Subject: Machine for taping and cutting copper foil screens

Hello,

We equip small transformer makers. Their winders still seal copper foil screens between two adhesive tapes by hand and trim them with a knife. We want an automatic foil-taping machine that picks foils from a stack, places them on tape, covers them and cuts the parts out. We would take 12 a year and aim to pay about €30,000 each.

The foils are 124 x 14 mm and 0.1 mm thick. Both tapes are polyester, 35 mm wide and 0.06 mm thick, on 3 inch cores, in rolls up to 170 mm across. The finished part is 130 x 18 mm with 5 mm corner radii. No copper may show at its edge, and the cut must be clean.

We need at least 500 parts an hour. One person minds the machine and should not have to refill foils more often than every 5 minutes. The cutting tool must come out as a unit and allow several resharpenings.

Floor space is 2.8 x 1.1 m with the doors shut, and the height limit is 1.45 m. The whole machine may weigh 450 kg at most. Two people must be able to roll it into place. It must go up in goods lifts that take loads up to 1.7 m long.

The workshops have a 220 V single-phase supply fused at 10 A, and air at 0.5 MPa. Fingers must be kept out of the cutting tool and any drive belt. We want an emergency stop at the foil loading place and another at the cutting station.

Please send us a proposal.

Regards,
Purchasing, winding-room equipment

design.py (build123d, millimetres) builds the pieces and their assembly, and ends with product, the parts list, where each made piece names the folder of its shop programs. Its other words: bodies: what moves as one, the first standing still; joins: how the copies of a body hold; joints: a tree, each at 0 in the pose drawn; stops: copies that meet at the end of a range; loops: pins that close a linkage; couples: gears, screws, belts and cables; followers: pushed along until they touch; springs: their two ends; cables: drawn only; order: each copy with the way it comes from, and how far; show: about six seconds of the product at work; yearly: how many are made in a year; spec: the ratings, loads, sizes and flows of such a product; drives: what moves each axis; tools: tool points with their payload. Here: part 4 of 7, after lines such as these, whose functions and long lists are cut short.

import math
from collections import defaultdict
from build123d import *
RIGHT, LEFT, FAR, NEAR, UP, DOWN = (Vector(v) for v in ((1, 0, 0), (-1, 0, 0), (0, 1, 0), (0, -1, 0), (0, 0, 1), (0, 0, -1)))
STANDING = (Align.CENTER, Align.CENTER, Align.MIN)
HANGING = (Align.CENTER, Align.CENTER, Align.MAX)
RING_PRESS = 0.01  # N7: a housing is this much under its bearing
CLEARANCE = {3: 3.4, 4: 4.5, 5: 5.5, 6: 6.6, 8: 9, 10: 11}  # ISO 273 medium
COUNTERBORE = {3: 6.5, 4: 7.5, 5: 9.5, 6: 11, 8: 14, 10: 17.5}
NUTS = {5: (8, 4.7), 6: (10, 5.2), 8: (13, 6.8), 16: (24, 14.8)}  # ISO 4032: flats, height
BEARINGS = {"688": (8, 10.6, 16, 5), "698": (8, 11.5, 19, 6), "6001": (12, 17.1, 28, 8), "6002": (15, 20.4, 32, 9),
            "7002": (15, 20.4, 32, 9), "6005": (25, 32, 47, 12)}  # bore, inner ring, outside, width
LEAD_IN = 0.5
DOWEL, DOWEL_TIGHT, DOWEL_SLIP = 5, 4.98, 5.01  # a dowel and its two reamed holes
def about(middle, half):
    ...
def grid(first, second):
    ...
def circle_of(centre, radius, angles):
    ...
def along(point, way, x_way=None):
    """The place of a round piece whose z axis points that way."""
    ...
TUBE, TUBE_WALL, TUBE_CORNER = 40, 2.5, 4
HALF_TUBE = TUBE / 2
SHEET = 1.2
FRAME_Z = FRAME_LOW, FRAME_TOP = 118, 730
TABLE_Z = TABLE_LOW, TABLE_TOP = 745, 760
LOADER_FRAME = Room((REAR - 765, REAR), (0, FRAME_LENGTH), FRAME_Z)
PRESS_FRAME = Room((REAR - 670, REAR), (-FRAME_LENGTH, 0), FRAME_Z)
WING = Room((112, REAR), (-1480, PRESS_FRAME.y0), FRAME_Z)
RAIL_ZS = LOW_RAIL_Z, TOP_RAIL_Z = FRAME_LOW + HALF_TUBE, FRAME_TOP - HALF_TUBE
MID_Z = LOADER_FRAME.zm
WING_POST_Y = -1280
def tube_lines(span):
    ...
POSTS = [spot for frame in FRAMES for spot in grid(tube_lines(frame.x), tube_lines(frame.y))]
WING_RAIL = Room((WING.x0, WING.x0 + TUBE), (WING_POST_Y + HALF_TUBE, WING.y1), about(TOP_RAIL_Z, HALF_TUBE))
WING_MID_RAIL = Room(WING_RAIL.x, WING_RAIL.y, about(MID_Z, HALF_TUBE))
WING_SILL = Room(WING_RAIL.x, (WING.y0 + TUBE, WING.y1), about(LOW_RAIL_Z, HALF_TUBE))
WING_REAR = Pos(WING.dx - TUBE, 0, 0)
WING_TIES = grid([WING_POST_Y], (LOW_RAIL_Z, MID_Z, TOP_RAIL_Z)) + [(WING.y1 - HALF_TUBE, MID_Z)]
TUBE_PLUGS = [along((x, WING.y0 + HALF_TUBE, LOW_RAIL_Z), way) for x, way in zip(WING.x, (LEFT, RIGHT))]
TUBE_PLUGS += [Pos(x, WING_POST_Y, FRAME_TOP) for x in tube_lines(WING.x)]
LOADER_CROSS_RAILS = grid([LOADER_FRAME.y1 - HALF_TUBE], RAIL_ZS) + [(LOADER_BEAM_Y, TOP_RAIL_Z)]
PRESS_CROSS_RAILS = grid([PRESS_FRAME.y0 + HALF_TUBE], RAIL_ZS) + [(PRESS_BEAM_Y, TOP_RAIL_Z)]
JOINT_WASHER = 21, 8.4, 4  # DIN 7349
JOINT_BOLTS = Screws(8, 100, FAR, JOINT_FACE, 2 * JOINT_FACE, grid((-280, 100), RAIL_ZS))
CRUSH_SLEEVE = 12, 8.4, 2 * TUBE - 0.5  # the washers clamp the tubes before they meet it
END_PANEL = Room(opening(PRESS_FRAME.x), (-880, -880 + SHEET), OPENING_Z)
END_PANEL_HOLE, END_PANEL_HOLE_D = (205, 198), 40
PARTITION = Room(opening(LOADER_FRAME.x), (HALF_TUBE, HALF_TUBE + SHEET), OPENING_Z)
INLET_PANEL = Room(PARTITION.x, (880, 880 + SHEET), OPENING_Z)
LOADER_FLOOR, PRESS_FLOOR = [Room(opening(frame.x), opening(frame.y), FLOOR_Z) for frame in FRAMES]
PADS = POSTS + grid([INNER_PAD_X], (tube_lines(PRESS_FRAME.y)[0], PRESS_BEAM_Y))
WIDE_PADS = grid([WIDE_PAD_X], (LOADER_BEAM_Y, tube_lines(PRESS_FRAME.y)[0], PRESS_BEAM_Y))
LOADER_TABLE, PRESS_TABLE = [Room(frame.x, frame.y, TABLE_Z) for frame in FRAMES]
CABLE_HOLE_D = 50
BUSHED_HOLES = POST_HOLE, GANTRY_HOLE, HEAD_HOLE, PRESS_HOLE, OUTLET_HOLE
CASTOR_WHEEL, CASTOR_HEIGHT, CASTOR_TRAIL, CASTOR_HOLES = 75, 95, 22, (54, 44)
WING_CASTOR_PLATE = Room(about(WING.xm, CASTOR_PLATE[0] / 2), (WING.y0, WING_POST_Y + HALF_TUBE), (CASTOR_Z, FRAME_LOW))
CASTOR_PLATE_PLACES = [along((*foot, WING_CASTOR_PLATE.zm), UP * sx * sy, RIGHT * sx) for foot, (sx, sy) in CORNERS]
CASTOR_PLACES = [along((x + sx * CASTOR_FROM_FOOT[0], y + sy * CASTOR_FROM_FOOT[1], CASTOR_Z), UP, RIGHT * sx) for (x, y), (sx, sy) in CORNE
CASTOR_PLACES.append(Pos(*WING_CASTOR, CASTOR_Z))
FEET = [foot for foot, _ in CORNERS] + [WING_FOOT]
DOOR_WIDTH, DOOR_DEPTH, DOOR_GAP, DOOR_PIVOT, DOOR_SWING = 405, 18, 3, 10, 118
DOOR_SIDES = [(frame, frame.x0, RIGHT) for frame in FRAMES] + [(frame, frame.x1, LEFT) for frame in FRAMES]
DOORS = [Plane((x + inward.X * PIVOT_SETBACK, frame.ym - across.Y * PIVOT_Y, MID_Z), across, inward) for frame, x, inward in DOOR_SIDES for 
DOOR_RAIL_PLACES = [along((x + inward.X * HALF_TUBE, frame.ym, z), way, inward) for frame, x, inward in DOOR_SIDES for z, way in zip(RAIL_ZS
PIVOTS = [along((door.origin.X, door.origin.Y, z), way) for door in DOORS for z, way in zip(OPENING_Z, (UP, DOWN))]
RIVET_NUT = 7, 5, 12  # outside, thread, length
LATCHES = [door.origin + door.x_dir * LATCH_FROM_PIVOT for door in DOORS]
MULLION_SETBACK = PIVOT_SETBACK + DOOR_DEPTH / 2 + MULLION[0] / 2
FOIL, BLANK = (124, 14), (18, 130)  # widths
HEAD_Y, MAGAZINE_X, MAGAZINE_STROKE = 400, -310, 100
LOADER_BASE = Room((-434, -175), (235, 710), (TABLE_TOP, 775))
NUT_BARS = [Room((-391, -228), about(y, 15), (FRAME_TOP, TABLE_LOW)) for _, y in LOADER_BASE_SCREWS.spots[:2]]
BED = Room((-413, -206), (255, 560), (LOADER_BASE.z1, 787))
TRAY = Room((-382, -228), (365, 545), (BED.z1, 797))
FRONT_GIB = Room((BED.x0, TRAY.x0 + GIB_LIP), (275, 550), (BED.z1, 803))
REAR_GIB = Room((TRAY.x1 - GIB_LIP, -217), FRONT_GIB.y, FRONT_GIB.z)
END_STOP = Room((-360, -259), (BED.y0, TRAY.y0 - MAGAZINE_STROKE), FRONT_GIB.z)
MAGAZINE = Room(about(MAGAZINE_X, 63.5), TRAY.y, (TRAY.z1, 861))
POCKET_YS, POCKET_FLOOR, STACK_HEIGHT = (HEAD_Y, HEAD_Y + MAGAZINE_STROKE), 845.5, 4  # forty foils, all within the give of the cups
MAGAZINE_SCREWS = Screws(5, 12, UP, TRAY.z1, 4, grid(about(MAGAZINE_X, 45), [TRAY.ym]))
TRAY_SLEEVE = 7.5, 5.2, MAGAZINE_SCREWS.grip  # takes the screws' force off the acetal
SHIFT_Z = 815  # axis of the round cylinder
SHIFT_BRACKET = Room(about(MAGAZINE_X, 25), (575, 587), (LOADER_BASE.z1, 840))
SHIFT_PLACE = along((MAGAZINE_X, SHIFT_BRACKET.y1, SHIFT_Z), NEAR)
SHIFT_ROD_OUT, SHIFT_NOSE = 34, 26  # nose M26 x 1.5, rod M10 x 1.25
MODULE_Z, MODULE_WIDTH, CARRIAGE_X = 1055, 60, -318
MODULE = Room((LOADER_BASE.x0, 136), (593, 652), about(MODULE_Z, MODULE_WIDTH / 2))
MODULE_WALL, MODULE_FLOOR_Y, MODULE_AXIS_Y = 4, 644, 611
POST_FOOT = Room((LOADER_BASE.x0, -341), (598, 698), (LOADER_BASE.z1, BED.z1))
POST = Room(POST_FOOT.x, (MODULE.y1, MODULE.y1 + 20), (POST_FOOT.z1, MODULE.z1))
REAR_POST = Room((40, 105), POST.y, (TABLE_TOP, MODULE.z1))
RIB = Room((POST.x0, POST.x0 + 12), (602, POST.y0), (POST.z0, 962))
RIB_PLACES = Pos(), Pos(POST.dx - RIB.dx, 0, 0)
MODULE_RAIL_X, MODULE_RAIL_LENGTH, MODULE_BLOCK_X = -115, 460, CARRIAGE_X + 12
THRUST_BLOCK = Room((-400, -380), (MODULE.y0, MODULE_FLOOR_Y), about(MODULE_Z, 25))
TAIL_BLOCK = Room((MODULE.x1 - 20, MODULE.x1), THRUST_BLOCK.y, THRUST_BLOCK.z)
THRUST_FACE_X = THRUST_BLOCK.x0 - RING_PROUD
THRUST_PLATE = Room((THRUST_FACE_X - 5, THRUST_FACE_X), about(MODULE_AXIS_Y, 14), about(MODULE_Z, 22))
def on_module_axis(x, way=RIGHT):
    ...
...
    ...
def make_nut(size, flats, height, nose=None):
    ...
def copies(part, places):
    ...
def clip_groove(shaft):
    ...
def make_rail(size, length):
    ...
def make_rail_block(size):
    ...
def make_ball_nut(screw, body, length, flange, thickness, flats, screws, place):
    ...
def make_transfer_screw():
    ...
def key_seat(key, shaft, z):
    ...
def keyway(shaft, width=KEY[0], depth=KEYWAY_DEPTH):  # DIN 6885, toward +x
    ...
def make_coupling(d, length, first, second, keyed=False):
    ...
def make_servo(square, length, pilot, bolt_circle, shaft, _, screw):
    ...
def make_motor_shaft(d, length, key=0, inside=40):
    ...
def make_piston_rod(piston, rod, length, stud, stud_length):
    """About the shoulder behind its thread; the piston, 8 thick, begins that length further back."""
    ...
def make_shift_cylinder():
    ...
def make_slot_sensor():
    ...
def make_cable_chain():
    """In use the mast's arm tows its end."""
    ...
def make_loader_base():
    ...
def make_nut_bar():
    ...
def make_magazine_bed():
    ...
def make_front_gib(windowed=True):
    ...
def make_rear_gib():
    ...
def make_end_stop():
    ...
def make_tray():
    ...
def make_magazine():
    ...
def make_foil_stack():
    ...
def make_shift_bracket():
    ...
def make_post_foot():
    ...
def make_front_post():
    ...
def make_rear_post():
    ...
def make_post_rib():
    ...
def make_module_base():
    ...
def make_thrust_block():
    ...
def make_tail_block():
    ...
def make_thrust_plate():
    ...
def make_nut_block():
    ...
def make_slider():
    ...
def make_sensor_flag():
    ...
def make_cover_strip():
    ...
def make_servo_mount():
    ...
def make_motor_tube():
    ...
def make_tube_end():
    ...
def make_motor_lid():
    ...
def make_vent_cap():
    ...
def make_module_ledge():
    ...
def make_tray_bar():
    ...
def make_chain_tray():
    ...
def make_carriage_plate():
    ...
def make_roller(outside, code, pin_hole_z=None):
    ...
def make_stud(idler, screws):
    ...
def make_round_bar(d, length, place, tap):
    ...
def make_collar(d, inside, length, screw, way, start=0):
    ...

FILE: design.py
def make_bearing_cap():
    spigot = BOSS_HALF - ROD_WIDTH / 2 - 2
    with BuildPart() as cap:
        revolve(turned([(CAP_SPIGOT - 0.03, spigot), (CAP_D, CAP_FLANGE)], [(BUSH_D, spigot + CAP_FLANGE)], -spigot), Axis.Z)
        holes(cap, DRIVE_END * Pos(0, 0, BOSS_HALF), [CAP_SCREWS])
        bore((0, 0, GREASE_FROM_MIDDLE - BOSS_HALF), GREASE_SIDE, GREASE_WAY, CAP_SPIGOT)
    return cap.part


def make_main_bush():
    start, end = ROD_WIDTH / 2 + END_PLAY, CAP_FACE + 1 - END_PLAY
    with BuildPart() as bush:
        revolve(turned([(BUSH_D + 0.06, end - start)], [(JOURNAL + 0.03, end - start)], start), Axis.Z)
        bore((0, 0, GREASE_FROM_MIDDLE), GREASE_SIDE, GREASE_WAY, BUSH_D)
    return bush.part


def make_crankshaft():
    shoulder, groove = CAP_FACE + 1, clip_groove(SHAFT_END_D)
    seat = JOURNAL + 0.03, ROD_WIDTH - 2
    journal = JOURNAL - 0.1, shoulder - seat[1] / 2  # a running fit in the bushes as pressed
    with BuildPart() as shaft:
        revolve(turned([(SHAFT_END_D, 4), groove, (SHAFT_END_D, BRAKE_END - shoulder), journal, seat, journal,
                        (SHAFT_END_D, CRANK_NOSE - 0.5 - shoulder)], start=-BRAKE_END - groove[1] - 4), Axis.Z)
        for z, d in KEY_SEATS:
            key_seat(KEY, d, z)
        tapped((0, 0, CRANK_NOSE - 0.5), DOWN, 10, 20)
    return shaft.part


def make_eccentric():
    width, depth = GREASE_GROOVE
    land = ECCENTRIC_D - 0.06, (ROD_WIDTH - width) / 2
    with BuildPart() as sheave:
        revolve(Pos(THROW, 0) * turned([land, (ECCENTRIC_D - 2 * depth, width), land], start=-ROD_WIDTH / 2), Axis((THROW, 0, 0), UP))
        Hole(JOURNAL / 2)
        keyway(JOURNAL)
    return sheave.part


def make_rod_bush():
    with BuildPart() as bush:
        add(sleeve(ROD_BUSH_D + 0.08, ECCENTRIC_D + 0.12, ROD_WIDTH, LEAD_IN))  # pressed in, it runs with 0.11 of play
        bore((0, 0, ROD_WIDTH / 2), NEAR, GREASE_WAY, BIG_END_D)
    return bush.part


def make_connecting_rod():
    with BuildPart() as rod:
        with BuildSketch() as web:
            Circle(BIG_END_D / 2)
            with Locations((ROD_LENGTH / 2, 0)):
                SlotCenterToCenter(ROD_LENGTH, SMALL_END_D)
            fillet([v for v in web.vertices() if 0 < v.X < BIG_END_D / 2], 8)
            Circle(ROD_BUSH_D / 2, mode=Mode.SUBTRACT)
            with Locations((ROD_LENGTH, 0)):
                Circle((WRIST_PIN + 4.01) / 2, mode=Mode.SUBTRACT)  # H7, for an ISO 2795 bush
            split(bisect_by=Plane.XZ.offset(ROD_NIPPLE_SEAT), keep=Keep.BOTTOM)
        extrude(amount=ROD_WIDTH)
        bore((0, 0, ROD_WIDTH / 2), NEAR, 6, BIG_END_D)  # M6, for the nipple
    return rod.part


def make_ram():
    with BuildPart() as ram:
        Box(*RAM.size)
        window(RAM.front, (PRESS_Y, RAM.z1), ROD_WIDTH + 0.4, 68, 7, RAM.dx)  # the fork
        bore(RAM.at(CRANK_X, RAM.y0, WRIST_Z), FAR, WRIST_PIN - 0.02, RAM.dy)
        bore(RAM.at(CRANK_X, PRESS_Y, RAM.z0), UP, SHANK[0] + 0.02, SHANK[1] + 2, LEAD_IN)
        bore(RAM.at(CRANK_X, PRESS_Y, SHANK_SET_SCREW.spots[0][1]), NEAR, 8, RAM.dy)
    return ram.part


def make_ram_gib():
    return plate(RAM_GIB, [RAM_GIB_SCREWS], TOOL_GUARD_SCREWS[:1])


def make_crank_cover():
    room = CRANK_COVER
    with BuildPart() as cover:
        extrude(bent(room.side, [(room.xm, room.z1), (room.xm, room.z0), CRANK_COVER_LIP], room.dx), room.dy, NEAR)
        chamfer(cover.edges().filter_by(Axis.X).group_by(Axis.Z)[-1], 3)
        holes(cover, room.place, [CRANK_COVER_SCREWS])
        bore(room.at(room.x0, PRESS_Y, CRANK_Z + THROW), RIGHT, 7.5, room.dx)  # over the big end's nipple at top centre
    return cover.part


def make_shaft_cap():
    with BuildPart() as cap:
        revolve(turned([(10, 14), (7.6, 4), (JOURNAL, 14)], start=-18, edge=1), Axis.Z)
        with Locations((0, 0, 14)):  # slot for a bar, to turn the crank by hand
            Box(BARRING_SLOT[0], JOURNAL, BARRING_SLOT[1], align=HANGING, mode=Mode.SUBTRACT)
    return cap.part


def belt_groove(pitch_d, angle, z):
    width, _, pitch_line, _ = BELT
    top, slope = pitch_d / 2 + pitch_line, math.tan(math.radians(angle / 2))
    return outline(Plane.XZ, [(top + r, z + side * (width / 2 + r * slope)) for r, side in ((1, -1), (1, 1), (-GROOVE_DEPTH, 1), (-GROOVE_DEPTH, -1))])


def flywheel_recess(stock=0):
    """The dished web between hub and rim, as cast."""
    (d, depth), top, hub = FLYWHEEL_RECESS, FLYWHEEL_WIDTH + stock, FLYWHEEL_HUB / 2
    floor, flare = FLYWHEEL_WIDTH - depth, stock / 3
    return outline(Plane.XZ, [(hub + depth / 3, floor), (d / 2 - depth / 3, floor), (d / 2 + flare, top), (hub - flare, top)], [0, 1], 3)


def make_flywheel():
    seat, (groove, width) = FLYWHEEL_SEAT, BORE_CLIP_GROOVE
    with BuildPart() as wheel:
        revolve(turned([(BELT_PITCH_D + 2 * BELT[2], FLYWHEEL_WIDTH)], [(BEARINGS["6005"][2] - RING_PRESS, seat), (40, 2), (JOURNAL + 1, FLYWHEEL_WIDTH - seat - 2)]), Axis.Z)
        bore((0, 0, OUTBOARD_BEARING_Z), DOWN, groove, width)
        revolve(belt_groove(BELT_PITCH_D, FLYWHEEL_GROOVE_ANGLE, FLYWHEEL_WIDTH / 2), Axis.Z, mode=Mode.SUBTRACT)
        revolve(flywheel_recess(), Axis.Z, mode=Mode.SUBTRACT)
        holes(wheel, FLYWHEEL_PLACE, tap=[ARMATURE_SCREWS])
    return wheel.part


def make_motor_pulley():
    with BuildPart() as pulley:
        revolve(turned([(PULLEY_PITCH_D + 2 * BELT[2], 16), (28, 8)], [(MOTOR_KEYWAY[0], 24)], -8), Axis.Z)
        revolve(belt_groove(PULLEY_PITCH_D, PULLEY_GROOVE_ANGLE, 0), Axis.Z, mode=Mode.SUBTRACT)
        keyway(*MOTOR_KEYWAY)
        bore((0, *PULLEY_SCREW.spots[0]), LEFT, 4, 14)
    return pulley.part


def belt_loop(large, small):
    """Two circles, on the crank and on the motor, and their tangents."""
    sin = (large - small) / CENTRES
    cos = math.sqrt(1 - sin * sin)
    a, b = (large * sin, large * cos), (CENTRES + small * sin, small * cos)
    with BuildLine() as loop:
        Line(b, a)
        ThreePointArc(a, (-large, 0), (a[0], -a[1]))
        Line((a[0], -a[1]), (b[0], -b[1]))
        ThreePointArc((b[0], -b[1]), (CENTRES + small, 0), b)
    return loop.wire()


def make_belt():
    width, height, pitch_line, angle = BELT
    low = width / 2 - height * math.tan(math.radians(angle / 2))
    loop = belt_loop(BELT_PITCH_D / 2, PULLEY_PITCH_D / 2)
    with BuildPart() as belt:
        across = Plane(loop @ 0, (loop % 0).cross(UP), loop % 0)
        sweep(outline(across, [(pitch_line, -width / 2), (pitch_line, width / 2), (pitch_line - height, low), (pitch_line - height, -low)]), loop)
    return belt.part


def make_coil_housing(d):
    """The standing half of the clutch, and of the brake."""
    with BuildPart() as housing:
        add(sleeve(d, 41, CLUTCH_FIELD, 1))
        holes(housing, DRIVE_END * Pos(0, 0, CAP_FACE), [CAP_SCREWS])
    return housing.part


def make_clutch_rotor():
    disc = CLUTCH_FACE - CAP_FACE - CLUTCH_FIELD - 0.5
    with BuildPart() as rotor:
        revolve(turned([(40, CLUTCH_FIELD - 0.5), (CLUTCH_D, disc), (31.5, FLYWHEEL_BACK - CLUTCH_FACE)], [(SHAFT_END_D, FLYWHEEL_BACK - CAP_FACE - 1)], 1), Axis.Z)
        keyway(SHAFT_END_D)
    return rotor.part


def make_clutch_armature():
    """Drawn engaged. The plate is riveted to a diaphragm spring, which alone is screwed to the flywheel and lifts it off the rotor by the air gap."""
    with BuildPart() as armature:
        add(sleeve(CLUTCH_D, 41, ARMATURE))
        for x, y in circle_of((0, 0), ARMATURE_CIRCLE / 2, (60, 180, 300)):
            boss((x, y, ARMATURE), UP, 8, AIR_GAP)
        with Locations((0, 0, ARMATURE + AIR_GAP)):
            add(sleeve(ARMATURE_CIRCLE + 16, ARMATURE_CIRCLE - 16, DIAPHRAGM, edge=0))
        for x, y in ARMATURE_SCREWS.spots:
            boss((x, y, ARMATURE + AIR_GAP + DIAPHRAGM), UP, 12, ARMATURE_SPACER)
            bore((x, y, 0), UP, CLEARANCE[6], FLYWHEEL_BACK - CLUTCH_FACE)
            bore((x, y, 0), UP, COUNTERBORE[6], ARMATURE)
    return armature.part


def make_brake_disc():
    with BuildPart() as disc:
        revolve(turned([(40, CLUTCH_FIELD - 1), (BRAKE_D, BRAKE_END - CAP_FACE - CLUTCH_FIELD)], [(SHAFT_END_D, BRAKE_END - CAP_FACE - 1)], 1), Axis.Z)
        keyway(SHAFT_END_D)
    return disc.part


def make_press_motor():
    r, (across, lengthwise, first) = MOTOR_D / 2, MOTOR_FEET
    shields = [(0, -1), (27, -1), (29, -15), (50, -15), (58, -20), (r - 6, -20), (r - 6, -24), (r, -24), (r, -34)]
    cowl = [(r - 9, -34), (r - 9, -158), (r, -158), (r, -203), (r - 10, -213), (0, -213)]
    with BuildPart() as motor:
        revolve(outline(Plane.XZ, shields + cowl), Axis.Z)
        split(bisect_by=Plane.YZ.offset(0.5 - MOTOR_HEIGHT))
        with BuildSketch(Plane.XY.offset(-34)):  # cooling fins
            with PolarLocations(r - 6, 19, -108, 228):
                Rectangle(10, 2.5)
        extrude(amount=-124)
        for side in (-1, 1):  # feet
            foot = [(0, 30), (0, 80), (MOTOR_FOOT, 80), (MOTOR_FOOT, 42), (30, 42), (30, 30)]
            extrude(outline(Plane.XY.offset(11 - first), [(x - MOTOR_HEIGHT, side * y) for x, y in foot]), lengthwise + 22, DOWN)
        with Locations((86, 7, -80)):  # terminal box
            Box(50, 43, 80)
        boss((58, 68, -45), DOWN, 33, 90)  # capacitor
        with Locations(Location((46, 54, -90), 50)):
            Box(22, 12, 40)
        holes(motor, MOTOR_PLACE, [MOTOR_SCREWS])
        bore((0, 0, 0), DOWN, 14.1, 40.1)
    return motor.part


def make_motor_bracket():
    room = MOTOR_BRACKET
    with BuildPart() as bracket:
        add(plate(room, [MOTOR_BRACKET_SCREWS]))
        for z in FIXING_ROD_ZS:
            bore(room.at(room.x0, PRESS_Y, z), RIGHT, FIXING_ROD[0] + 0.03, room.dx)
            bore(room.at(LEVER_X, PRESS_Y, z), FAR, 8, room.dy)
    return bracket.part


def make_motor_plate():
    return plate(MOTOR_PLATE, [FIXING_ROD_SCREWS, MOTOR_SCREWS], [BACK_PANE_SCREWS])


def make_fixing_rod():
    return make_round_bar(*FIXING_ROD, along((MOTOR_PLATE.x0, PRESS_Y, FIXING_ROD_ZS[0]), LEFT), [FIXING_ROD_SCREWS])


def make_clamping_lever():
    with BuildPart() as lever:
        revolve(turned([(8, 20), (18, 26)]), Axis.Z)
        with BuildSketch(Plane.XY.offset(35)):
            RectangleRounded(LEVER_LENGTH, 15, 2, align=(Align.MIN, Align.CENTER))
        extrude(amount=9)
    return lever.part


def make_guard_plate():
    with BuildPart() as piece:
        extrude(Face(belt_loop(*(r - 1 for r in GUARD_RADII))), GUARD_BACK[1] - GUARD_BACK[0], UP)
        split(bisect_by=Plane.YZ.offset(GUARD_PLATE_END), keep=Keep.BOTTOM)
        holes(piece, GUARD_PLATE_PLACE, [GUARD_SCREWS, GUARD_PLATE_SCREWS])
        Hole(CLUTCH_D / 2 + 3)
    return piece.part


def make_back_pane():
    with BuildPart() as pane:
        extrude(outline(Plane.XY, [(x, -y) for x, y in BACK_PANE] + list(BACK_PANE[::-1])), PANE, UP)
        boss((CENTRES, 0, 0), UP, 2 * GUARD_RADII[1], PANE)
        bore((CENTRES, 0, 0), UP, 106, PANE)  # clears the motor's end shield
        holes(pane, BACK_PANE_PLACE, [BACK_PANE_SCREWS])
    return pane.part


def make_guard_disc():
    thickness, radius, flat = GUARD_DISC
    with BuildPart() as disc:
        Cylinder(radius, thickness, align=STANDING)
        Box(2 * radius + 2, 2 * flat, thickness, align=STANDING, mode=Mode.INTERSECT)
        holes(disc, GUARD_PLACE, [GUARD_DISC_SCREWS])
    return disc.part


def make_window_pane():
    with BuildPart() as pane:
        extrude(Face(belt_loop(*(r - GUARD_RIM - 12 for r in GUARD_RADII))), PANE, DOWN)
        split(bisect_by=Plane.YZ.offset(GUARD_PLATE_END))
    return pane.part


def belt_cover_casting(side):
    """One half of the belt guard as cast, with its face on z = 0: side -1 is the front half, 1 the rear."""
    depth, draft = GUARD_FACE - GUARD_BACK[1], 1.1
    radius, (corner_x, corner_y), corner = GUARD_WINDOW
    with BuildPart() as cover:
        for inset, top, bottom, lean, mode in ((0, 0, -depth, -1, Mode.ADD), (GUARD_RIM, -GUARD_WALL, -depth - 1, 1, Mode.SUBTRACT)):
            change = lean * (top - bottom) * math.tan(math.radians(draft))
            loft([Pos(0, 0, z) * Face(belt_loop(*(r - inset + grow for r in GUARD_RADII))) for z, grow in ((top, 0), (bottom, change))], ruled=True, mode=mode)
        fillet(cover.edges().filter_by_position(Axis.Z, -GUARD_WALL - 0.1, -GUARD_WALL + 0.1), 3)
        with Locations(*[(x, y, -depth) for x, y in GUARD_BOSSES]):
            Cone(4.4, 5.3, depth - 1, align=STANDING)
        Cone(GUARD_OPENING / 2 + 0.3, GUARD_OPENING / 2, GUARD_WALL, align=HANGING, mode=Mode.SUBTRACT)
        split(bisect_by=Plane((side * GUARD_SPLIT / 2, 0, 0), z_dir=(side, 0, math.tan(math.radians(draft)))))
        if side > 0:
            reach, rise = CENTRES - corner_x, corner_y
            slope = math.atan2(rise, reach) - math.asin((radius - corner) / math.hypot(reach, rise))
            apex = CENTRES + radius / math.sin(slope)
            with BuildSketch() as eye:
                back = corner_x - corner
                Polygon((back, -(apex - back) * math.tan(slope)), (apex, 0), (back, (apex - back) * math.tan(slope)), align=None)
                fillet(eye.vertices().sort_by(Axis.X)[-1], radius)
                fillet(eye.vertices().group_by(Axis.X)[0], corner)
            extrude(amount=-GUARD_WALL, taper=-3, mode=Mode.SUBTRACT)
        with BuildSketch():
            for start, end in GUARD_LUGS[::2] if side > 0 else GUARD_LUGS[1:2]:
                with Locations(*grid([side * 3.5], about(0, (start + end) / 2))):
                    RectangleRounded(15, end - start, 2.2)
        extrude(amount=9, taper=draft)
    return cover.part


def make_belt_cover(side):
    with BuildPart() as cover:
        add(belt_cover_casting(side))
        holes(cover, GUARD_PLACE, tap=[GUARD_SCREWS, GUARD_DISC_SCREWS])
        for way in (NEAR, FAR):
            height = Vector(0, *LUG_SCREWS[0].spots[0])
            bore(height + way * (GUARD_LUGS[0][0] - 1), way, 3, 8)
            bore(height + way * (GUARD_LUGS[0][1] + 0.4), way, CLEARANCE[3], 20)
    return cover.part


def make_front_belt_cover():
    return make_belt_cover(-1)


def make_rear_belt_cover():
    return make_belt_cover(1)

# ================================================================ die set
def make_die_shoe():
    room = DIE_SHOE
    with BuildPart() as shoe:
        add(plate(room, [DIE_SHOE_SCREWS], [DIE_HOLDER_SCREWS, DIE_SCREWS, DIE_STOP_SCREWS, GAP_PLATE_SCREWS], corner=5))
        window(room.plan, (0, PRESS_Y), BLANK[0] + 4, BLANK[1] + 4, BLANK_CORNER + 2, room.dz)
        for x, y in PILLARS:
            bore(room.at(x, y, room.z0), UP, PILLAR[0] - 0.03, room.dz)
        for x, y in DIE_DOWELS:
            bore(room.at(x, y, room.z0), UP, DOWEL_TIGHT, room.dz)
        for point in STRIP_SENSORS:
            bore(room.at(*point), UP, 8, room.dz)
    return shoe.part


def make_die_holder():
    room = DIE_HOLDER
    with BuildPart() as holder:
        add(plate(room, [DIE_HOLDER_SCREWS, NOZZLE_SCREW], [STRIP_GUIDE_SCREWS, SETTING_BOLT], corner=6))
        window(room.plan, (0, PRESS_Y), DIE.dx + 0.3, DIE.dy + 0.3, DIE_CORNER, room.dz)
        for spots, d in ((PILLARS, PILLAR[0] + 0.03), (DIE_SHOE_SCREWS.spots, SHOE_SCREW_ACCESS), (STRIP_SENSORS, 6.6)):
            for x, y, *_ in spots:
                bore(room.at(x, y, room.z0), UP, d, room.dz)
    return holder.part


def make_die(stock=0):
    """Two dowels place it on the shoe. Its land is ground to the finished punch after hardening."""
    with BuildPart() as die:
        Box(*DIE.size)
        fillet(die.edges().filter_by(Axis.Z), DIE_CORNER)
        holes(die, DIE.place, [DIE_SCREWS])
        for x, y in DIE_DOWELS:
            bore(DIE.at(x, y, DIE.z0), UP, DOWEL - 0.2 if stock else DOWEL_SLIP, DIE.dz)
        window(DIE.plan, (0, PRESS_Y), *(size - 2 * stock for size in BLANK), BLANK_CORNER - stock, DIE.dz)
        window(DIE.plan, (0, PRESS_Y), *(size + 2 * DIE_RELIEF for size in BLANK), BLANK_CORNER + DIE_RELIEF, DIE.dz - DIE_LAND)
    return die.part


def make_punch(shear=PUNCH_SHEAR):
    """Only its tip is hardened; then its flanks are ground."""
    with BuildPart() as punch:
        Box(*PUNCH.size)
        fillet(punch.edges().filter_by(Axis.Z), BLANK_CORNER - DIE_CLEARANCE)
        holes(punch, PUNCH.place, tap=[PUNCH_SCREWS])
        for x, y in PUNCH_DOWELS:
            bore(PUNCH.at(x, y, PUNCH.z1), DOWN, DOWEL_SLIP, 12)
        for y in PUNCH.y if shear else ():  # milled before hardening, not ground
            extrude(outline(PUNCH.front, [(PRESS_Y, PUNCH.z0), (y, PUNCH.z0), (y, PUNCH.z0 + shear)]), PUNCH.dx, RIGHT, mode=Mode.SUBTRACT)
    return punch.part


def make_backing_plate():
    with BuildPart() as piece:
        add(plate(BACKING_PLATE, [PUNCH_SCREWS]))
        for x, y in PUNCH_DOWELS:
            bore(BACKING_PLATE.at(x, y, BACKING_PLATE.z0), UP, CLEARANCE[DOWEL], BACKING_PLATE.dz)
    return piece.part


def make_punch_holder():
    room = PUNCH_HOLDER
    with BuildPart() as holder:
        add(plate(room, [PUNCH_SCREWS, SHANK_SCREW], corner=3))
        for x, y in PILLARS:  # the bushes are bonded in while they stand on their pillars
            bore(room.at(x, y, room.z1), DOWN, PILLAR_BUSH[0] + 0.02, room.dz, LEAD_IN)
        for x, y in PUNCH_DOWELS:
            bore(room.at(x, y, room.z1), DOWN, DOWEL_TIGHT, room.dz)
        with Locations(*[room.at(x, y, room.z1) for x, y in STRIPPER_BOLTS]):
            CounterBoreHole(3.1, 5.5, room.z1 - STRIPPER.z1 - STRIPPER_BOLT[1] + STRIPPER_TRAVEL)
    return holder.part


def make_shank():
    with BuildPart() as shank:
        add(sleeve(SHANK[0] - 0.02, 0, SHANK[1], LEAD_IN))
        holes(shank, Pos(CRANK_X, PRESS_Y, RAM.z0), tap=[SHANK_SCREW])
    return shank.part


def make_stripper():
    room, (x, half) = STRIPPER, STRIPPER_NOTCH
    near, far = about(PRESS_Y, half)
    with BuildPart() as stripper:
        corners = [(x, near), (x, room.y0), (room.x1, room.y0), (room.x1, room.y1), (x, room.y1), (x, far), (room.x0, far), (room.x0, near)]
        extrude(outline(room.plan, corners, range(8), 7), room.dz, UP)
        window(room.plan, (0, PRESS_Y), BLANK[0] + 0.6, BLANK[1] + 0.6, BLANK_CORNER + 0.3, room.dz)
        for spot in STRIPPER_BOLTS:
            bore(room.at(*spot, room.z0), UP, STRIPPER_BOLT[2], room.dz)
    return stripper.part


def make_stripper_spring():
    return make_spring(STRIPPER_SPRING, PUNCH_HOLDER.z0 - STRIPPER.z1)


def make_tool_guard():
    room, sheet = TOOL_GUARD, TOOL_GUARD_SHEET
    half, bend = sheet / 2, 2 * sheet
    top, flank, middle = room.z1 - half, PRESS_Y + HEAD_HALF + half, room.side.offset(room.dy / 2)
    with BuildPart() as hood:
        ends = [(room.y0 + half, room.z0), (room.y0 + half, top), (room.y1 - half, top), (room.y1 - half, room.z0)]
        extrude(bent(room.front.offset(bend), ends, sheet), room.dx - bend, RIGHT)
        notch(room, (RAM_GIB.x0 - bend, room.x1), about(PRESS_Y, HEAD_HALF + bend))
        extrude(bent(middle, [(room.x0 + half, room.z0), (room.x0 + half, top), (room.x0 + 2 * bend, top)], sheet), room.dy / 2 - bend, both=True)
        extrude(bent(middle, [(RAM_GIB.x0 - 2 * bend, top), (RAM_GIB.x0 - half, top), (RAM_GIB.x0 - half, TAB_TOP)], sheet), FRONT_TAB / 2, both=True)
        side_tab = bent(room.front.offset(SIDE_TAB_X[0] - room.x0), [(flank + 2 * bend, top), (flank, top), (flank, TAB_TOP)], sheet)
        extrude(side_tab, SIDE_TAB_X[1] - SIDE_TAB_X[0], RIGHT)
        holes(hood, room.place, TOOL_GUARD_SCREWS)
    return hood.part


def make_rear_guard():
    room, half = REAR_GUARD, GUARD_SHEET / 2
    with BuildPart() as guard:
        extrude(bent(room.side, [(room.x0 + half, room.z1), (room.x0 + half, room.z0 + half), (room.x1, room.z0 + half)], GUARD_SHEET), room.dy, NEAR)
        holes(guard, room.place, [REAR_GUARD_SCREWS])
    return guard.part


def make_strip_guide():
    return plate(STRIP_GUIDES[0], [STRIP_GUIDE_SCREWS])


def make_die_stop():
    with BuildPart() as stop:
        Box(*DIE_STOP.size)
        chamfer(stop.edges().filter_by(Axis.X).group_by(Axis.Z)[-1], 7)
        holes(stop, DIE_STOP.place, [DIE_STOP_SCREWS])
    return stop.part


def make_gap_plate():
    return plate(GAP_PLATE, [GAP_PLATE_SCREWS])


def make_nozzle_bracket():
    room = NOZZLE_BRACKET
    with BuildPart() as bracket:
        extrude(outline(room.side, NOZZLE_OUTLINE, [2, 7], 3.5), room.dy, NEAR)
        holes(bracket, room.place, tap=[NOZZLE_SCREW])
        bore(room.at(-102, room.y0, 881), FAR, 4.2, room.dy)  # takes the blow-off tube
    return bracket.part


def make_setting_block():
    with BuildPart() as block:
        add(plate(SETTING_BLOCK, [SETTING_BOLT]))
        notch(SETTING_BLOCK, (SETTING_BLOCK.x0, SETTING_STEP[0]), z=(SETTING_STEP[1], SETTING_BLOCK.z1))
    return block.part


def make_counter_mount():
    return plate(COUNTER_MOUNT, [COUNTER_MOUNT_SCREWS], [COUNTER_SCREW])


def make_chute():
    lip = (-CHUTE_LENGTH * math.cos(math.radians(CHUTE_ANGLE)), -SHEET / 2 - CHUTE_LENGTH * math.sin(math.radians(CHUTE_ANGLE)))
    with BuildPart() as chute:
        extrude(bent(Plane.XZ, [(CHUTE_FLANGE, -SHEET / 2), (0, -SHEET / 2), lip], SHEET), CHUTE_WIDTH / 2, both=True)
        holes(chute, Pos(CHUTE_X, PRESS_Y, TABLE_LOW), [CHUTE_SCREWS])
    return chute.part


def make_bin():
    with BuildPart() as tote:
        Box(*BIN.size)
        fillet(tote.edges().filter_by(Axis.Z), 12)
        offset(amount=-2.5, openings=tote.faces().sort_by(Axis.Z)[-1])
    return tote.part


# ================================================================ outlet stand
def make_outlet_post():
    room = OUTLET_POST
    with BuildPart() as post:
        Box(*room.size)
        chamfer(post.edges().filter_by(Axis.X).group_by(Axis.Z)[-1], 8)
        holes(post, room.place, [NIP_ARM_SCREWS], [OUTLET_POST_SCREWS, HOSE_SADDLE_SCREW])
        bore(room.at(room.x0, OUTLET_Y, OUTLET_Z), RIGHT, AXLE_D + 0.03, room.dx)
        bore(room.at(room.xm, OUTLET_Y, OUTLET_Z), UP, 4, room.z1 - OUTLET_Z)
    return post.part


def make_nip_arm():
    room, (y, z) = NIP_ARM, NIP_ARM_CORNER
    with BuildPart() as arm:
        extrude(outline(room.front, [(y, z), (y, room.z0), (room.y1, room.z0), (room.y1, room.z1), (room.y0, room.z1), (room.y0, z)], [0], 7), room.dx, RIGHT)
        holes(arm, room.place, [OUTLET_NIP_SCREW], [NIP_ARM_SCREWS])
    return arm.part


def make_nip_stud():
    return make_stud(OUTLET_NIP, OUTLET_NIP_SCREW)


def make_nip_roller():
    return make_roller([NIP_ROLLER], OUTLET_NIP.code, pin_hole_z=5)


def make_hose_saddle():
    room = HOSE_SADDLE
    with BuildPart() as saddle:
        with BuildSketch(room.side):
            with Locations((SADDLE_X, room.z0)):
                Circle(SADDLE_RADII[1])
                with Locations((-2, 0)):
                    Rectangle(room.dx, room.dz, align=Align.MIN)
                Circle(SADDLE_RADII[0], mode=Mode.SUBTRACT)
            with Locations((room.xm - 1, room.zm)):
                Rectangle(room.dx + 2, room.dz, mode=Mode.INTERSECT)
        extrude(amount=room.dy)
        holes(saddle, room.place, [HOSE_SADDLE_SCREW])
    return saddle.part


# ================================================================ dancer, winder and unloader
def make_roller_plate():
    return plate(ROLLER_PLATE, [ROLLER_PLATE_SCREWS, GUIDE_STUD_SCREWS], corner=5)


def make_guide_stud():
    return make_stud(GUIDE_ROLLERS[0], GUIDE_STUD_SCREWS)


def make_guide_roller():
    d, length = GUIDE_ROLLER
    return make_roller([(d - 1.6, 6), (d, length - 12), (d - 1.6, 6)], GUIDE_ROLLERS[0].code)


def make_guide_ring():
    return make_collar(GUIDE_RING[0], GUIDE_ROLLER[0] + 0.15, GUIDE_RING[1], 3, RIGHT, -GUIDE_RING[1] / 2)


def make_winder_plate():
    with BuildPart() as piece:
        add(plate(WINDER_PLATE, [WINDER_PLATE_SCREWS, ROD_FOOT_SCREWS, STANDOFF_SCREWS], [SPINDLE_HOUSING_SCREWS], corner=10))
        bore(WINDER_PLATE.at(WINDER_PLATE.x0, WINDER_Y, WINDER_Z), RIGHT, 22, WINDER_PLATE.dx)
    return piece.part


def make_idler_plate():
    return plate(IDLER_PLATE, [IDLER_PLATE_SCREWS, LOW_IDLER_SCREW], corner=3)


def make_rod_foot():
    room = ROD_FOOT
    with BuildPart() as foot:
        corners = [(MOUNT_X[0], WINDER_PLATE.y1 + 6), (room.x1, WINDER_PLATE.y1 + 16), (room.x1, room.y1), (room.x0, room.y1), (room.x0, room.y0), (MOUNT_X[0], room.y0)]
        extrude(outline(room.plan, corners, [0], 12), room.dz, UP)
        holes(foot, room.place, [ROD_LOW_SCREWS], [ROD_FOOT_SCREWS])
    return foot.part


def make_rod_head():
    return plate(ROD_HEAD, [ROD_HEAD_SCREWS, ROD_TOP_SCREWS])


def make_tension_rod():
    return make_round_bar(ROD_D, ROD_HEAD.z0 - ROD_FOOT.z1, Pos(*SENSOR_ROD, ROD_FOOT.z1), [ROD_LOW_SCREWS, ROD_TOP_SCREWS])


def make_dancer_slider():
    with BuildPart() as slider:
        add(plate(DANCER, [DANCER_STUD_SCREW, PINCH_POST_SCREWS], corner=3))
        for x, y in DANCER_RODS:
            bore(DANCER.at(x, y, DANCER.z1), DOWN, BALL_BUSH[0] - RING_PRESS, DANCER.dz, LEAD_IN)
    return slider.part


def make_dancer_stud():
    return make_stud(DANCER_IDLER, DANCER_STUD_SCREW)


def make_dancer_roller():
    barrel, flange, width = DANCER_ROLLER
    return make_roller([(flange, width), (barrel, DANCER_IDLER.length - 2 * width), (flange, width)], DANCER_IDLER.code)


def make_stop_collar():
    return make_collar(DANCER_COLLAR[0], ROD_D + 0.2, DANCER_COLLAR[1], 5, LEFT)


def make_sensor_clamp():
    room = SENSOR_CLAMPS[0]
    with BuildPart() as clamp:
        add(plate(room, tap=[SENSOR_SCREWS], corner=3))
        bore(room.at(*SENSOR_ROD, room.z0), UP, ROD_D + 0.2, room.dz)
        bore(room.at(*SENSOR_ROD, room.zm), FAR, 4, room.dy)
    return clamp.part


def make_pinch_post():
    return plate(PINCH_POST, tap=[PINCH_POST_SCREWS, PINCH_RAIL_SCREWS, PINCH_TAB_SCREWS, PINCH_STOP_SCREW])


def make_pinch_slide():
    return plate(PINCH_SLIDE, [PINCH_SLIDE_SCREWS, PINCH_STUD_SCREW], [PINCH_SPRING_SCREW])


def make_pinch_tab():
    return plate(PINCH_TAB, [PINCH_TAB_SCREWS, PINCH_SPRING_SCREW])


def make_pinch_spring():
    return make_spring(PINCH_SPRING, PINCH_TAB.z0 - PINCH_SLIDE.z1)


def make_pinch_stud():
    return make_stud(PINCH_IDLER, PINCH_STUD_SCREW)


def make_pinch_roller():
    return make_roller([(PINCH_ROLLER_D, PINCH_IDLER.length)], PINCH_IDLER.code, pin_hole_z=34)


def make_winder_spindle():
    seat, groove = 2 * BEARINGS["6001"][3], clip_groove(AXLE_D)
    with BuildPart() as spindle:
        revolve(turned([(SPINDLE_D, SPINDLE_X[1] - SPINDLE_X[0]), (16, WING.x0 - SPINDLE_X[1]), (AXLE_D, seat), groove,
                        (AXLE_D, SPINDLE_END_X - WING.x0 - seat - groove[1])]), Axis.Z)
        key_seat(SMALL_KEY, AXLE_D, SPINDLE_END_X - KEY_FROM_END - SPINDLE_X[0])
    return spindle.part


def make_waste_spool():
    steps = [SPOOL_FLANGE, SPOOL_BARREL, SPOOL_FLANGE, SPOOL_HUB]
    with BuildPart() as spool:
        revolve(turned(steps, [(SPINDLE_D + 0.2, sum(length for _, length in steps))], SPOOL_X), Axis.Z)
        bore((0, 0, SPOOL_SCREW_X), RIGHT, SPOOL_SCREW.size, SPOOL_HUB[0] / 2)
        bore((0, 0, TUCK_HOLE_X), RIGHT, TUCK_HOLE, SPOOL_BARREL[0] / 2)
    return spool.part


def make_spindle_housing():
    room = SPINDLE_HOUSING
    with BuildPart() as housing:
        add(plate(room, [SPINDLE_HOUSING_SCREWS]))
        bore((-room.dx / 2, 0, 0), RIGHT, BEARINGS["6001"][2] - RING_PRESS, 2 * BEARINGS["6001"][3], LEAD_IN)
        bore((-room.dx / 2, 0, 0), RIGHT, 22, room.dx)
    return housing.part


def make_motor_standoff():
    return make_round_bar(12, WINDER_MOTOR_X - WING.x0, along((WING.x0, *STANDOFFS[0]), RIGHT), [STANDOFF_SCREWS, WINDER_MOTOR_SCREWS])


def make_unloader_shelf():
    return plate(UNLOADER_SHELF, [UNLOADER_SHELF_SCREWS, UNLOADER_SCREWS])


def make_unloader_flange():
    with BuildPart() as flange:
        add(plate(UNLOADER_FLANGE, [UNLOADER_FLANGE_SCREWS], corner=30))
        Hole(7.5)
    return flange.part


def make_rod_socket():
    d, height = ROD_SOCKET
    with BuildPart() as socket:
        revolve(turned([(15.04, UNLOADER_FLANGE.dz), (d, 6), (d - 1, height - 6)], [(UNLOADER_ROD_D + 0.03, UNLOADER_FLANGE.dz + height)], -UNLOADER_FLANGE.dz), Axis.Z)
        bore((0, 0, ROD_SOCKET_SCREW.spots[0][1] - UNLOADER_FLANGE.z1), FAR, 4, d)
    return socket.part


def make_unloader_rod():
    return make_round_bar(UNLOADER_ROD_D, CROSSBAR_Z - CROSSBAR_SEAT - UNLOADER_FLANGE.z0, Pos(0, UNLOADER_Y, UNLOADER_FLANGE.z0), [CROSSBAR_SCREW])


def make_crossbar():
    with BuildPart() as bar:
        boss((CROSSBAR_X[0], 0, 0), RIGHT, UNLOADER_ROD_D, CROSSBAR_X[1] - CROSSBAR_X[0])
        with Locations((0, 0, -CROSSBAR_SEAT)):  # flat that seats on the rod
            Box(UNLOADER_ROD_D + 0.4, UNLOADER_ROD_D, UNLOADER_ROD_D, align=HANGING, mode=Mode.SUBTRACT)
        holes(bar, Pos(0, UNLOADER_Y, CROSSBAR_Z), [CROSSBAR_SCREW])
    return bar.part


# ================================================================ controls
def make_electrical_panel():
    with BuildPart() as panel:
        add(plate(PANEL, [PANEL_SCREWS], [DIN_RAIL_SCREWS, *UNIT_SCREWS.values()]))
        for x, y in BOARD_SCREWS.spots:  # M3
            bore(PANEL.at(*(BOARD_PLACE * Pos(x, y)).position), RIGHT, 3, PANEL.dx)
        bore(PANEL.at(PANEL.x0, *EARTH_STUD), RIGHT, 5, PANEL.dx)
    return panel.part


def make_din_rail():
    side = [(13.5, 0), (13.5, 6.5), (17.5, 6.5), (17.5, 7.5), (12.5, 7.5), (12.5, 1)]
    with BuildPart() as rail:
        extrude(outline(Plane.YZ, side + [(-y, z) for y, z in side[::-1]]), DIN_RAIL_LENGTH / 2, both=True)
        holes(rail, on_panel(PANEL.ym, DIN_RAIL_Z), [DIN_RAIL_SCREWS])
    return rail.part


def unit_case(width, height, depth, back):
    """A control unit's case, with a shoulder of terminals above and below."""
    with BuildPart() as case:
        with Locations((0, 0, back)):
            Box(width, height, 0.7 * depth - back, align=STANDING)
            Box(width, 0.6 * height, depth - back, align=STANDING)
        with Locations((0, 0, 0.7 * depth)):
            with GridLocations(18, 0.8 * height, max(int(width // 18), 1), 2):
                Box(7, 6, 8, mode=Mode.SUBTRACT)
    return case.part


def make_rail_unit(name):
    width, height, depth = RAIL_UNITS[name][1]
    with BuildPart() as unit:
        add(unit_case(width, height, depth, 4))
        with Locations((0, 0, 7.5)):  # its foot hooks behind the rail's lips
            Box(width, 35, 1, align=HANGING, mode=Mode.SUBTRACT)
            Box(width, 32, 4, align=HANGING, mode=Mode.SUBTRACT)
    return unit.part


def make_panel_unit(name):
    spots, (width, height, depth) = PANEL_UNITS[name]
    with BuildPart() as unit:
        add(unit_case(width, height, depth, 0))
        Box(width, height + 2 * UNIT_EAR, UNIT_SCREWS[name].grip, align=STANDING)
        holes(unit, on_panel(*spots[0]), [UNIT_SCREWS[name]])
    return unit.part


def rail_unit(name):
    return on_panel(RAIL_UNITS[name][0], DIN_RAIL_Z) * make_rail_unit(name)


def panel_units(name):
    return copies(make_panel_unit(name), [on_panel(*spot) for spot in PANEL_UNITS[name][0]])


def make_trip_board():
    with BuildPart() as board:
        with BuildSketch():
            Rectangle(*BOARD[:2])
            with Locations(*BOARD_SCREWS.spots):
                Circle(1.6, mode=Mode.SUBTRACT)
        extrude(amount=BOARD[2])
    return board.part


def make_board_standoff():
    with BuildPart() as standoff:
        hexagon((0, 0, 0), UP, 5.5, BOARD_STANDOFF)
        boss((0, 0, 0), DOWN, 3, 6)
        bore((0, 0, BOARD_STANDOFF), DOWN, 3, 6)
    return standoff.part


def make_earth_stud(tail=6):
    with BuildPart() as stud:
        revolve(turned([(5, tail)] * bool(tail) + [(10, 2), (5, 10)], start=-tail), Axis.Z)
        hexagon((0, 0, 2), UP, *NUTS[5])
    return stud.part


def make_grommet(hole, inside, wall):
    with BuildPart() as grommet:
        revolve(turned([(hole + 3, 1.5), (hole, wall), (hole + 5, 1.5)], [(inside, wall + 3)], -wall - 1.5), Axis.Z)
    return grommet.part


def make_gland():
    with BuildPart() as gland:
        revolve(turned([(20, 9), (22, 24)], start=-9, edge=1), Axis.Z)
        hexagon((0, 0, 0), UP, 24, 5)
        Hole(6.1)
    return gland.part


def make_isolator():
    with BuildPart() as switch:
        Box(*ISOLATOR_BODY, align=HANGING)
        Box(60, 60, 8, align=HANGING)
        holes(switch, ISOLATOR_PLACE, tap=[ISOLATOR_SCREWS])
        Box(5, 5, 20, align=HANGING, mode=Mode.SUBTRACT)
    return switch.part


def make_isolator_handle():
    with BuildPart() as handle:
        with Locations((0, 0, SHEET)):
            Box(*ISOLATOR_PLATE, align=STANDING)
            Cylinder(25, 13, align=STANDING)
            Box(12, 46, 32, align=STANDING)
            Box(5, 5, 19, align=HANGING)
        holes(handle, ISOLATOR_PLACE, [ISOLATOR_SCREWS])
        bore((-6, 14, 22), RIGHT, 8, 12)  # for a padlock
    return handle.part


def make_stop_station():
    room = STOP_STATION
    with BuildPart() as station:
        Box(*room.size)
        fillet(station.edges().filter_by(Axis.Z), 5)
        holes(station, room.place, [STOP_STATION_SCREWS])
        boss((0, 0, room.dz / 2), UP, 30, 11)
        revolve(turned([(20, 20), (40, 19)], start=room.dz / 2, edge=3), Axis.Z)
    return station.part


def make_console():
    room = CONSOLE
    with BuildPart() as box:
        Box(*room.size)
        fillet(box.edges().filter_by(Axis.X), 6)
        notch(room, about(room.xm, room.dx / 2 - 3), about(room.ym, room.dy / 2 - 3), (room.z0 + 10, room.z1 - 3))
        holes(box, room.place, tap=[CONSOLE_SCREWS, SCREEN_SCREWS])
        notch(room, (room.x0, room.xm), about(room.ym, SCREEN[0] / 2 - SCREEN_RIM), about(SCREEN_Z, SCREEN[1] / 2 - SCREEN_RIM))
        bore((0, 0, room.dz / 2), DOWN, 22, 3)
        bore(room.at(*CONSOLE_HOLE, room.z0), UP, 30, 10)
    return box.part


def make_touch_screen():
    with BuildPart() as screen:
        Box(SCREEN[0], SCREEN[1], 4, align=STANDING)
        Box(SCREEN[0] - 2 * SCREEN_RIM, SCREEN[1] - 2 * SCREEN_RIM, SCREEN[2] - 4, align=HANGING)
        window(Plane.XY.offset(3), (0, 0), 96, 56, 1, 1)
        holes(screen, along((CONSOLE.x0, CONSOLE.ym, SCREEN_Z), LEFT, NEAR), [SCREEN_SCREWS])
    return screen.part


def make_stop_button():
    with BuildPart() as button:
        revolve(turned([(22, 42), (30, 11), (20, 9), (40, 17)], start=-42, edge=3), Axis.Z)
    return button.part


if __name__ == "__main__":
    assembly = Compound(children=[
        *copies(make_frame_post(), [Pos(x, y, MID_Z) for x, y in POSTS]),  # Frame post
        *copies(make_door_rail(), DOOR_RAIL_PLACES),  # Door rail
        *copies(make_loader_cross_rail(), [Pos(LOADER_FRAME.xm, y, z) for y, z in LOADER_CROSS_RAILS]),  # Loader cross rail
        *copies(make_press_cross_rail(), [Pos(PRESS_FRAME.xm, y, z) for y, z in PRESS_CROSS_RAILS]),  # Press cross rail
        *copies(make_loader_joint_rail(), [Pos(LOADER_FRAME.xm, HALF_TUBE, z) for z in RAIL_ZS]),  # Loader joint rail
        *copies(make_press_joint_rail(), [Pos(PRESS_FRAME.xm, -HALF_TUBE, z) for z in RAIL_ZS]),  # Press joint rail
        *copies(sleeve(*CRUSH_SLEEVE), [along((x, -TUBE, z), FAR) for x, z in JOINT_BOLTS.spots]),  # Crush sleeve
        *copies(sleeve(*JOINT_WASHER, edge=0), [along((x, way.Y * TUBE, z), way) for way in (NEAR, FAR) for x, z in JOINT_BOLTS.spots]),  # Joint washer
        *copies(make_wing_post(), [Pos(x, WING_POST_Y, MID_Z + HALF_TUBE) for x in tube_lines(WING.x)]),  # Wing post
        WING_RAIL.place * make_wing_top_rail(),  # Wing top rail

        WING_MID_RAIL.place * make_wing_middle_rail(),  # Wing middle rail
        *copies(make_wing_rail(), [WING_REAR * room.place for room in (WING_MID_RAIL, WING_RAIL)]),  # Wing rail
        WING_SILL.place * make_wing_front_sill(),  # Wing front sill
        WING_REAR * WING_SILL.place * make_wing_rear_sill(),  # Wing rear sill
        *copies(make_wing_tie(), [Pos(WING.xm, y, z) for y, z in WING_TIES]),  # Wing tie
        Pos(WING.xm, WING.y0 + HALF_TUBE, LOW_RAIL_Z) * make_wing_end_rail(),  # Wing end rail
        *copies(make_tube_plug(), TUBE_PLUGS),  # Tube plug
        *copies(make_pad(), [Pos(x, y, FRAME_TOP) for x, y in PADS] + [along((PANEL.x1, y, z), RIGHT) for y, z in PANEL_SCREWS.spots]),  # Pad
        *copies(make_wide_pad(), [Pos(x, y, FRAME_TOP) for x, y in WIDE_PADS]),  # Wide pad
        *copies(make_castor_plate(), CASTOR_PLATE_PLACES),  # Castor plate
        WING_CASTOR_PLATE.place * make_wing_castor_plate(),  # Wing castor plate
        *copies(make_castor_fork(), CASTOR_PLACES),  # Castor fork
        *copies(make_castor_wheel(), [place * along((-CASTOR_TRAIL, 0, CASTOR_WHEEL / 2 - CASTOR_HEIGHT), FAR) for place in CASTOR_PLACES]),  # Castor wheel
        *copies(make_foot(), [Pos(x, y, 0) for x, y in FEET]),  # Foot
        END_PANEL.place * make_end_panel(),  # End panel
        PARTITION.place * make_partition(),  # Partition
        INLET_PANEL.place * make_inlet_panel(),  # Inlet panel
        LOADER_FLOOR.place * make_loader_floor(),  # Loader floor
        PRESS_FLOOR.place * make_press_floor(),  # Press floor
        *copies(make_mullion(), [Pos(x + inward.X * MULLION_SETBACK, frame.ym, MID_Z) for frame, x, inward in DOOR_SIDES]),  # Mullion
        *copies(make_door(), [door.location for door in DOORS]),  # Door
        *copies(sleeve(*RIVET_NUT), [pivot * Pos(0, 0, -RIVET_NUT[2]) for pivot in PIVOTS]),  # Rivet nut
        *copies(make_shoulder_screw(6, 5, 5, 8), PIVOTS),  # Pivot screw
        *copies(sleeve(12, 6.4, DOOR_GAP), PIVOTS[::2]),  # Door washer
        *copies(make_latch(handle_out=True), [along(point, door.z_dir, UP) for point, door in zip(LATCHES, DOORS[:2])]),  # Front latch
        *copies(make_latch(), [along(point, door.z_dir, UP) for point, door in zip(LATCHES[2:], DOORS[2:])]),  # Latch
        *copies(make_latch_cam(), [along(point, door.z_dir, door.x_dir) for point, door in zip(LATCHES, DOORS)]),  # Latch cam
        LOADER_TABLE.place * make_loader_table(),  # Loader table
        PRESS_TABLE.place * make_press_table(),  # Press table

        LOADER_BASE.place * make_loader_base(),  # Loader base
        *copies(make_nut_bar(), [room.place for room in NUT_BARS]),  # Nut bar
        BED.place * make_magazine_bed(),  # Magazine bed
        FRONT_GIB.place * make_front_gib(),  # Front gib
        REAR_GIB.place * make_rear_gib(),  # Rear gib
        END_STOP.place * make_end_stop(),  # End stop
        TRAY.place * make_tray(),  # Tray
        *copies(sleeve(*TRAY_SLEEVE, edge=0), [seat * Pos(0, 0, -TRAY_SLEEVE[2]) for seat in MAGAZINE_SCREWS.seats]),  # Tray sleeve
        MAGAZINE.place * make_magazine(),  # Magazine
        *copies(make_foil_stack(), [Pos(MAGAZINE_X, y, POCKET_FLOOR) for y in POCKET_YS]),  # Foil stack
        SHIFT_BRACKET.place * make_shift_bracket(),  # Shift bracket
        SHIFT_PLACE * make_shift_cylinder(),  # Shift cylinder
        SHIFT_PLACE * Pos(0, 0, SHIFT_ROD_OUT) * make_piston_rod(25, 11, 153, 10, 22),  # Shift rod
        SHIFT_PLACE * Pos(0, 0, SHIFT_BRACKET.dy) * make_nut(SHIFT_NOSE, 32, 8),  # Nose nut
        along((MAGAZINE_X, MAGAZINE.y1, SHIFT_Z), FAR) * make_nut(10, 17, 6),  # Rod nut

        POST_FOOT.place * make_post_foot(),  # Post foot
        POST.place * make_front_post(),  # Front post
        REAR_POST.place * make_rear_post(),  # Rear post
        *copies(make_post_rib(), [place * RIB.place for place in RIB_PLACES]),  # Post rib
        MODULE.place * make_module_base(),  # Module base
        along((MODULE_RAIL_X, MODULE_FLOOR_Y, MODULE_Z), NEAR) * make_rail("15 mini", MODULE_RAIL_LENGTH),  # Transfer rail
        along((MODULE_BLOCK_X, MODULE_FLOOR_Y, MODULE_Z), NEAR) * make_rail_block("15 mini"),  # Transfer block
        THRUST_BLOCK.place * make_thrust_block(),  # Thrust block
        TAIL_BLOCK.place * make_tail_block(),  # Tail block
        THRUST_PLATE.place * make_thrust_plate(),  # Thrust plate
        on_module_axis(MODULE_SHOULDER_X) * make_transfer_screw(),  # Transfer screw
        on_module_axis(NUT_BLOCK.x0) * make_ball_nut(*MODULE_NUT, MODULE_NUT_SCREWS, on_module_axis(NUT_BLOCK.x0)),  # Transfer nut
        on_module_axis(THRUST_FACE_X, LEFT) * make_nut(8, 12, 5, (11, 3.5)),  # Transfer lock nut
        *copies(sleeve(22, 14, BUFFER), [on_module_axis(THRUST_BLOCK.x1), on_module_axis(TAIL_BLOCK.x0, LEFT)]),  # Transfer buffer
        along((TRANSFER_COUPLING_X, MODULE_AXIS_Y, MODULE_Z), RIGHT) * make_coupling(19, 28, 8, 7),  # Transfer coupling
        on_module_axis(SERVO_MOUNT.x0) * make_servo(*SMALL_SERVO),  # Transfer servo
        on_module_axis(SERVO_MOUNT.x0) * make_motor_shaft(*SMALL_SERVO[4:6]),  # Transfer servo shaft
        NUT_BLOCK.place * make_nut_block(),  # Nut block
        SLIDER.place * make_slider(),  # Slider
        FLAG.place * make_sensor_flag(),  # Sensor flag
        *copies(make_slot_sensor(), SLOT_SENSORS),  # Slot sensor
        COVER_STRIP.place * make_cover_strip(),  # Cover strip
        SERVO_MOUNT.place * make_servo_mount(),  # Servo mount
        MOTOR_TUBE.place * make_motor_tube(),  # Motor tube
        along((SERVO_LEAD_X, MOTOR_TUBE.y1, MODULE_Z), FAR) * make_grommet(20, 7.2, MOTOR_TUBE_WALL),  # Grommet
        along((END_PANEL_HOLE[0], END_PANEL.y1, END_PANEL_HOLE[1]), FAR) * make_grommet(END_PANEL_HOLE_D, 35, SHEET),  # Panel grommet
        *copies(make_grommet(CABLE_HOLE_D, 46, LOADER_TABLE.dz), [along((*hole, TABLE_LOW), DOWN) for hole in BUSHED_HOLES]),  # Table grommet
        TUBE_END.place * make_tube_end(),  # Tube end
        MOTOR_LID.place * make_motor_lid(),  # Motor lid
        VENT_CAP.place * make_vent_cap(),  # Vent cap
        LEDGE.place * make_module_ledge(),  # Module ledge
        TRAY_BAR.place * make_tray_bar(),  # Tray bar
        CHAIN_TRAY.place * make_chain_tray(),  # Chain tray
        CHAIN.place * make_cable_chain(),  # Cable chain

        CARRIAGE.place * make_carriage_plate(),  # Carriage plate
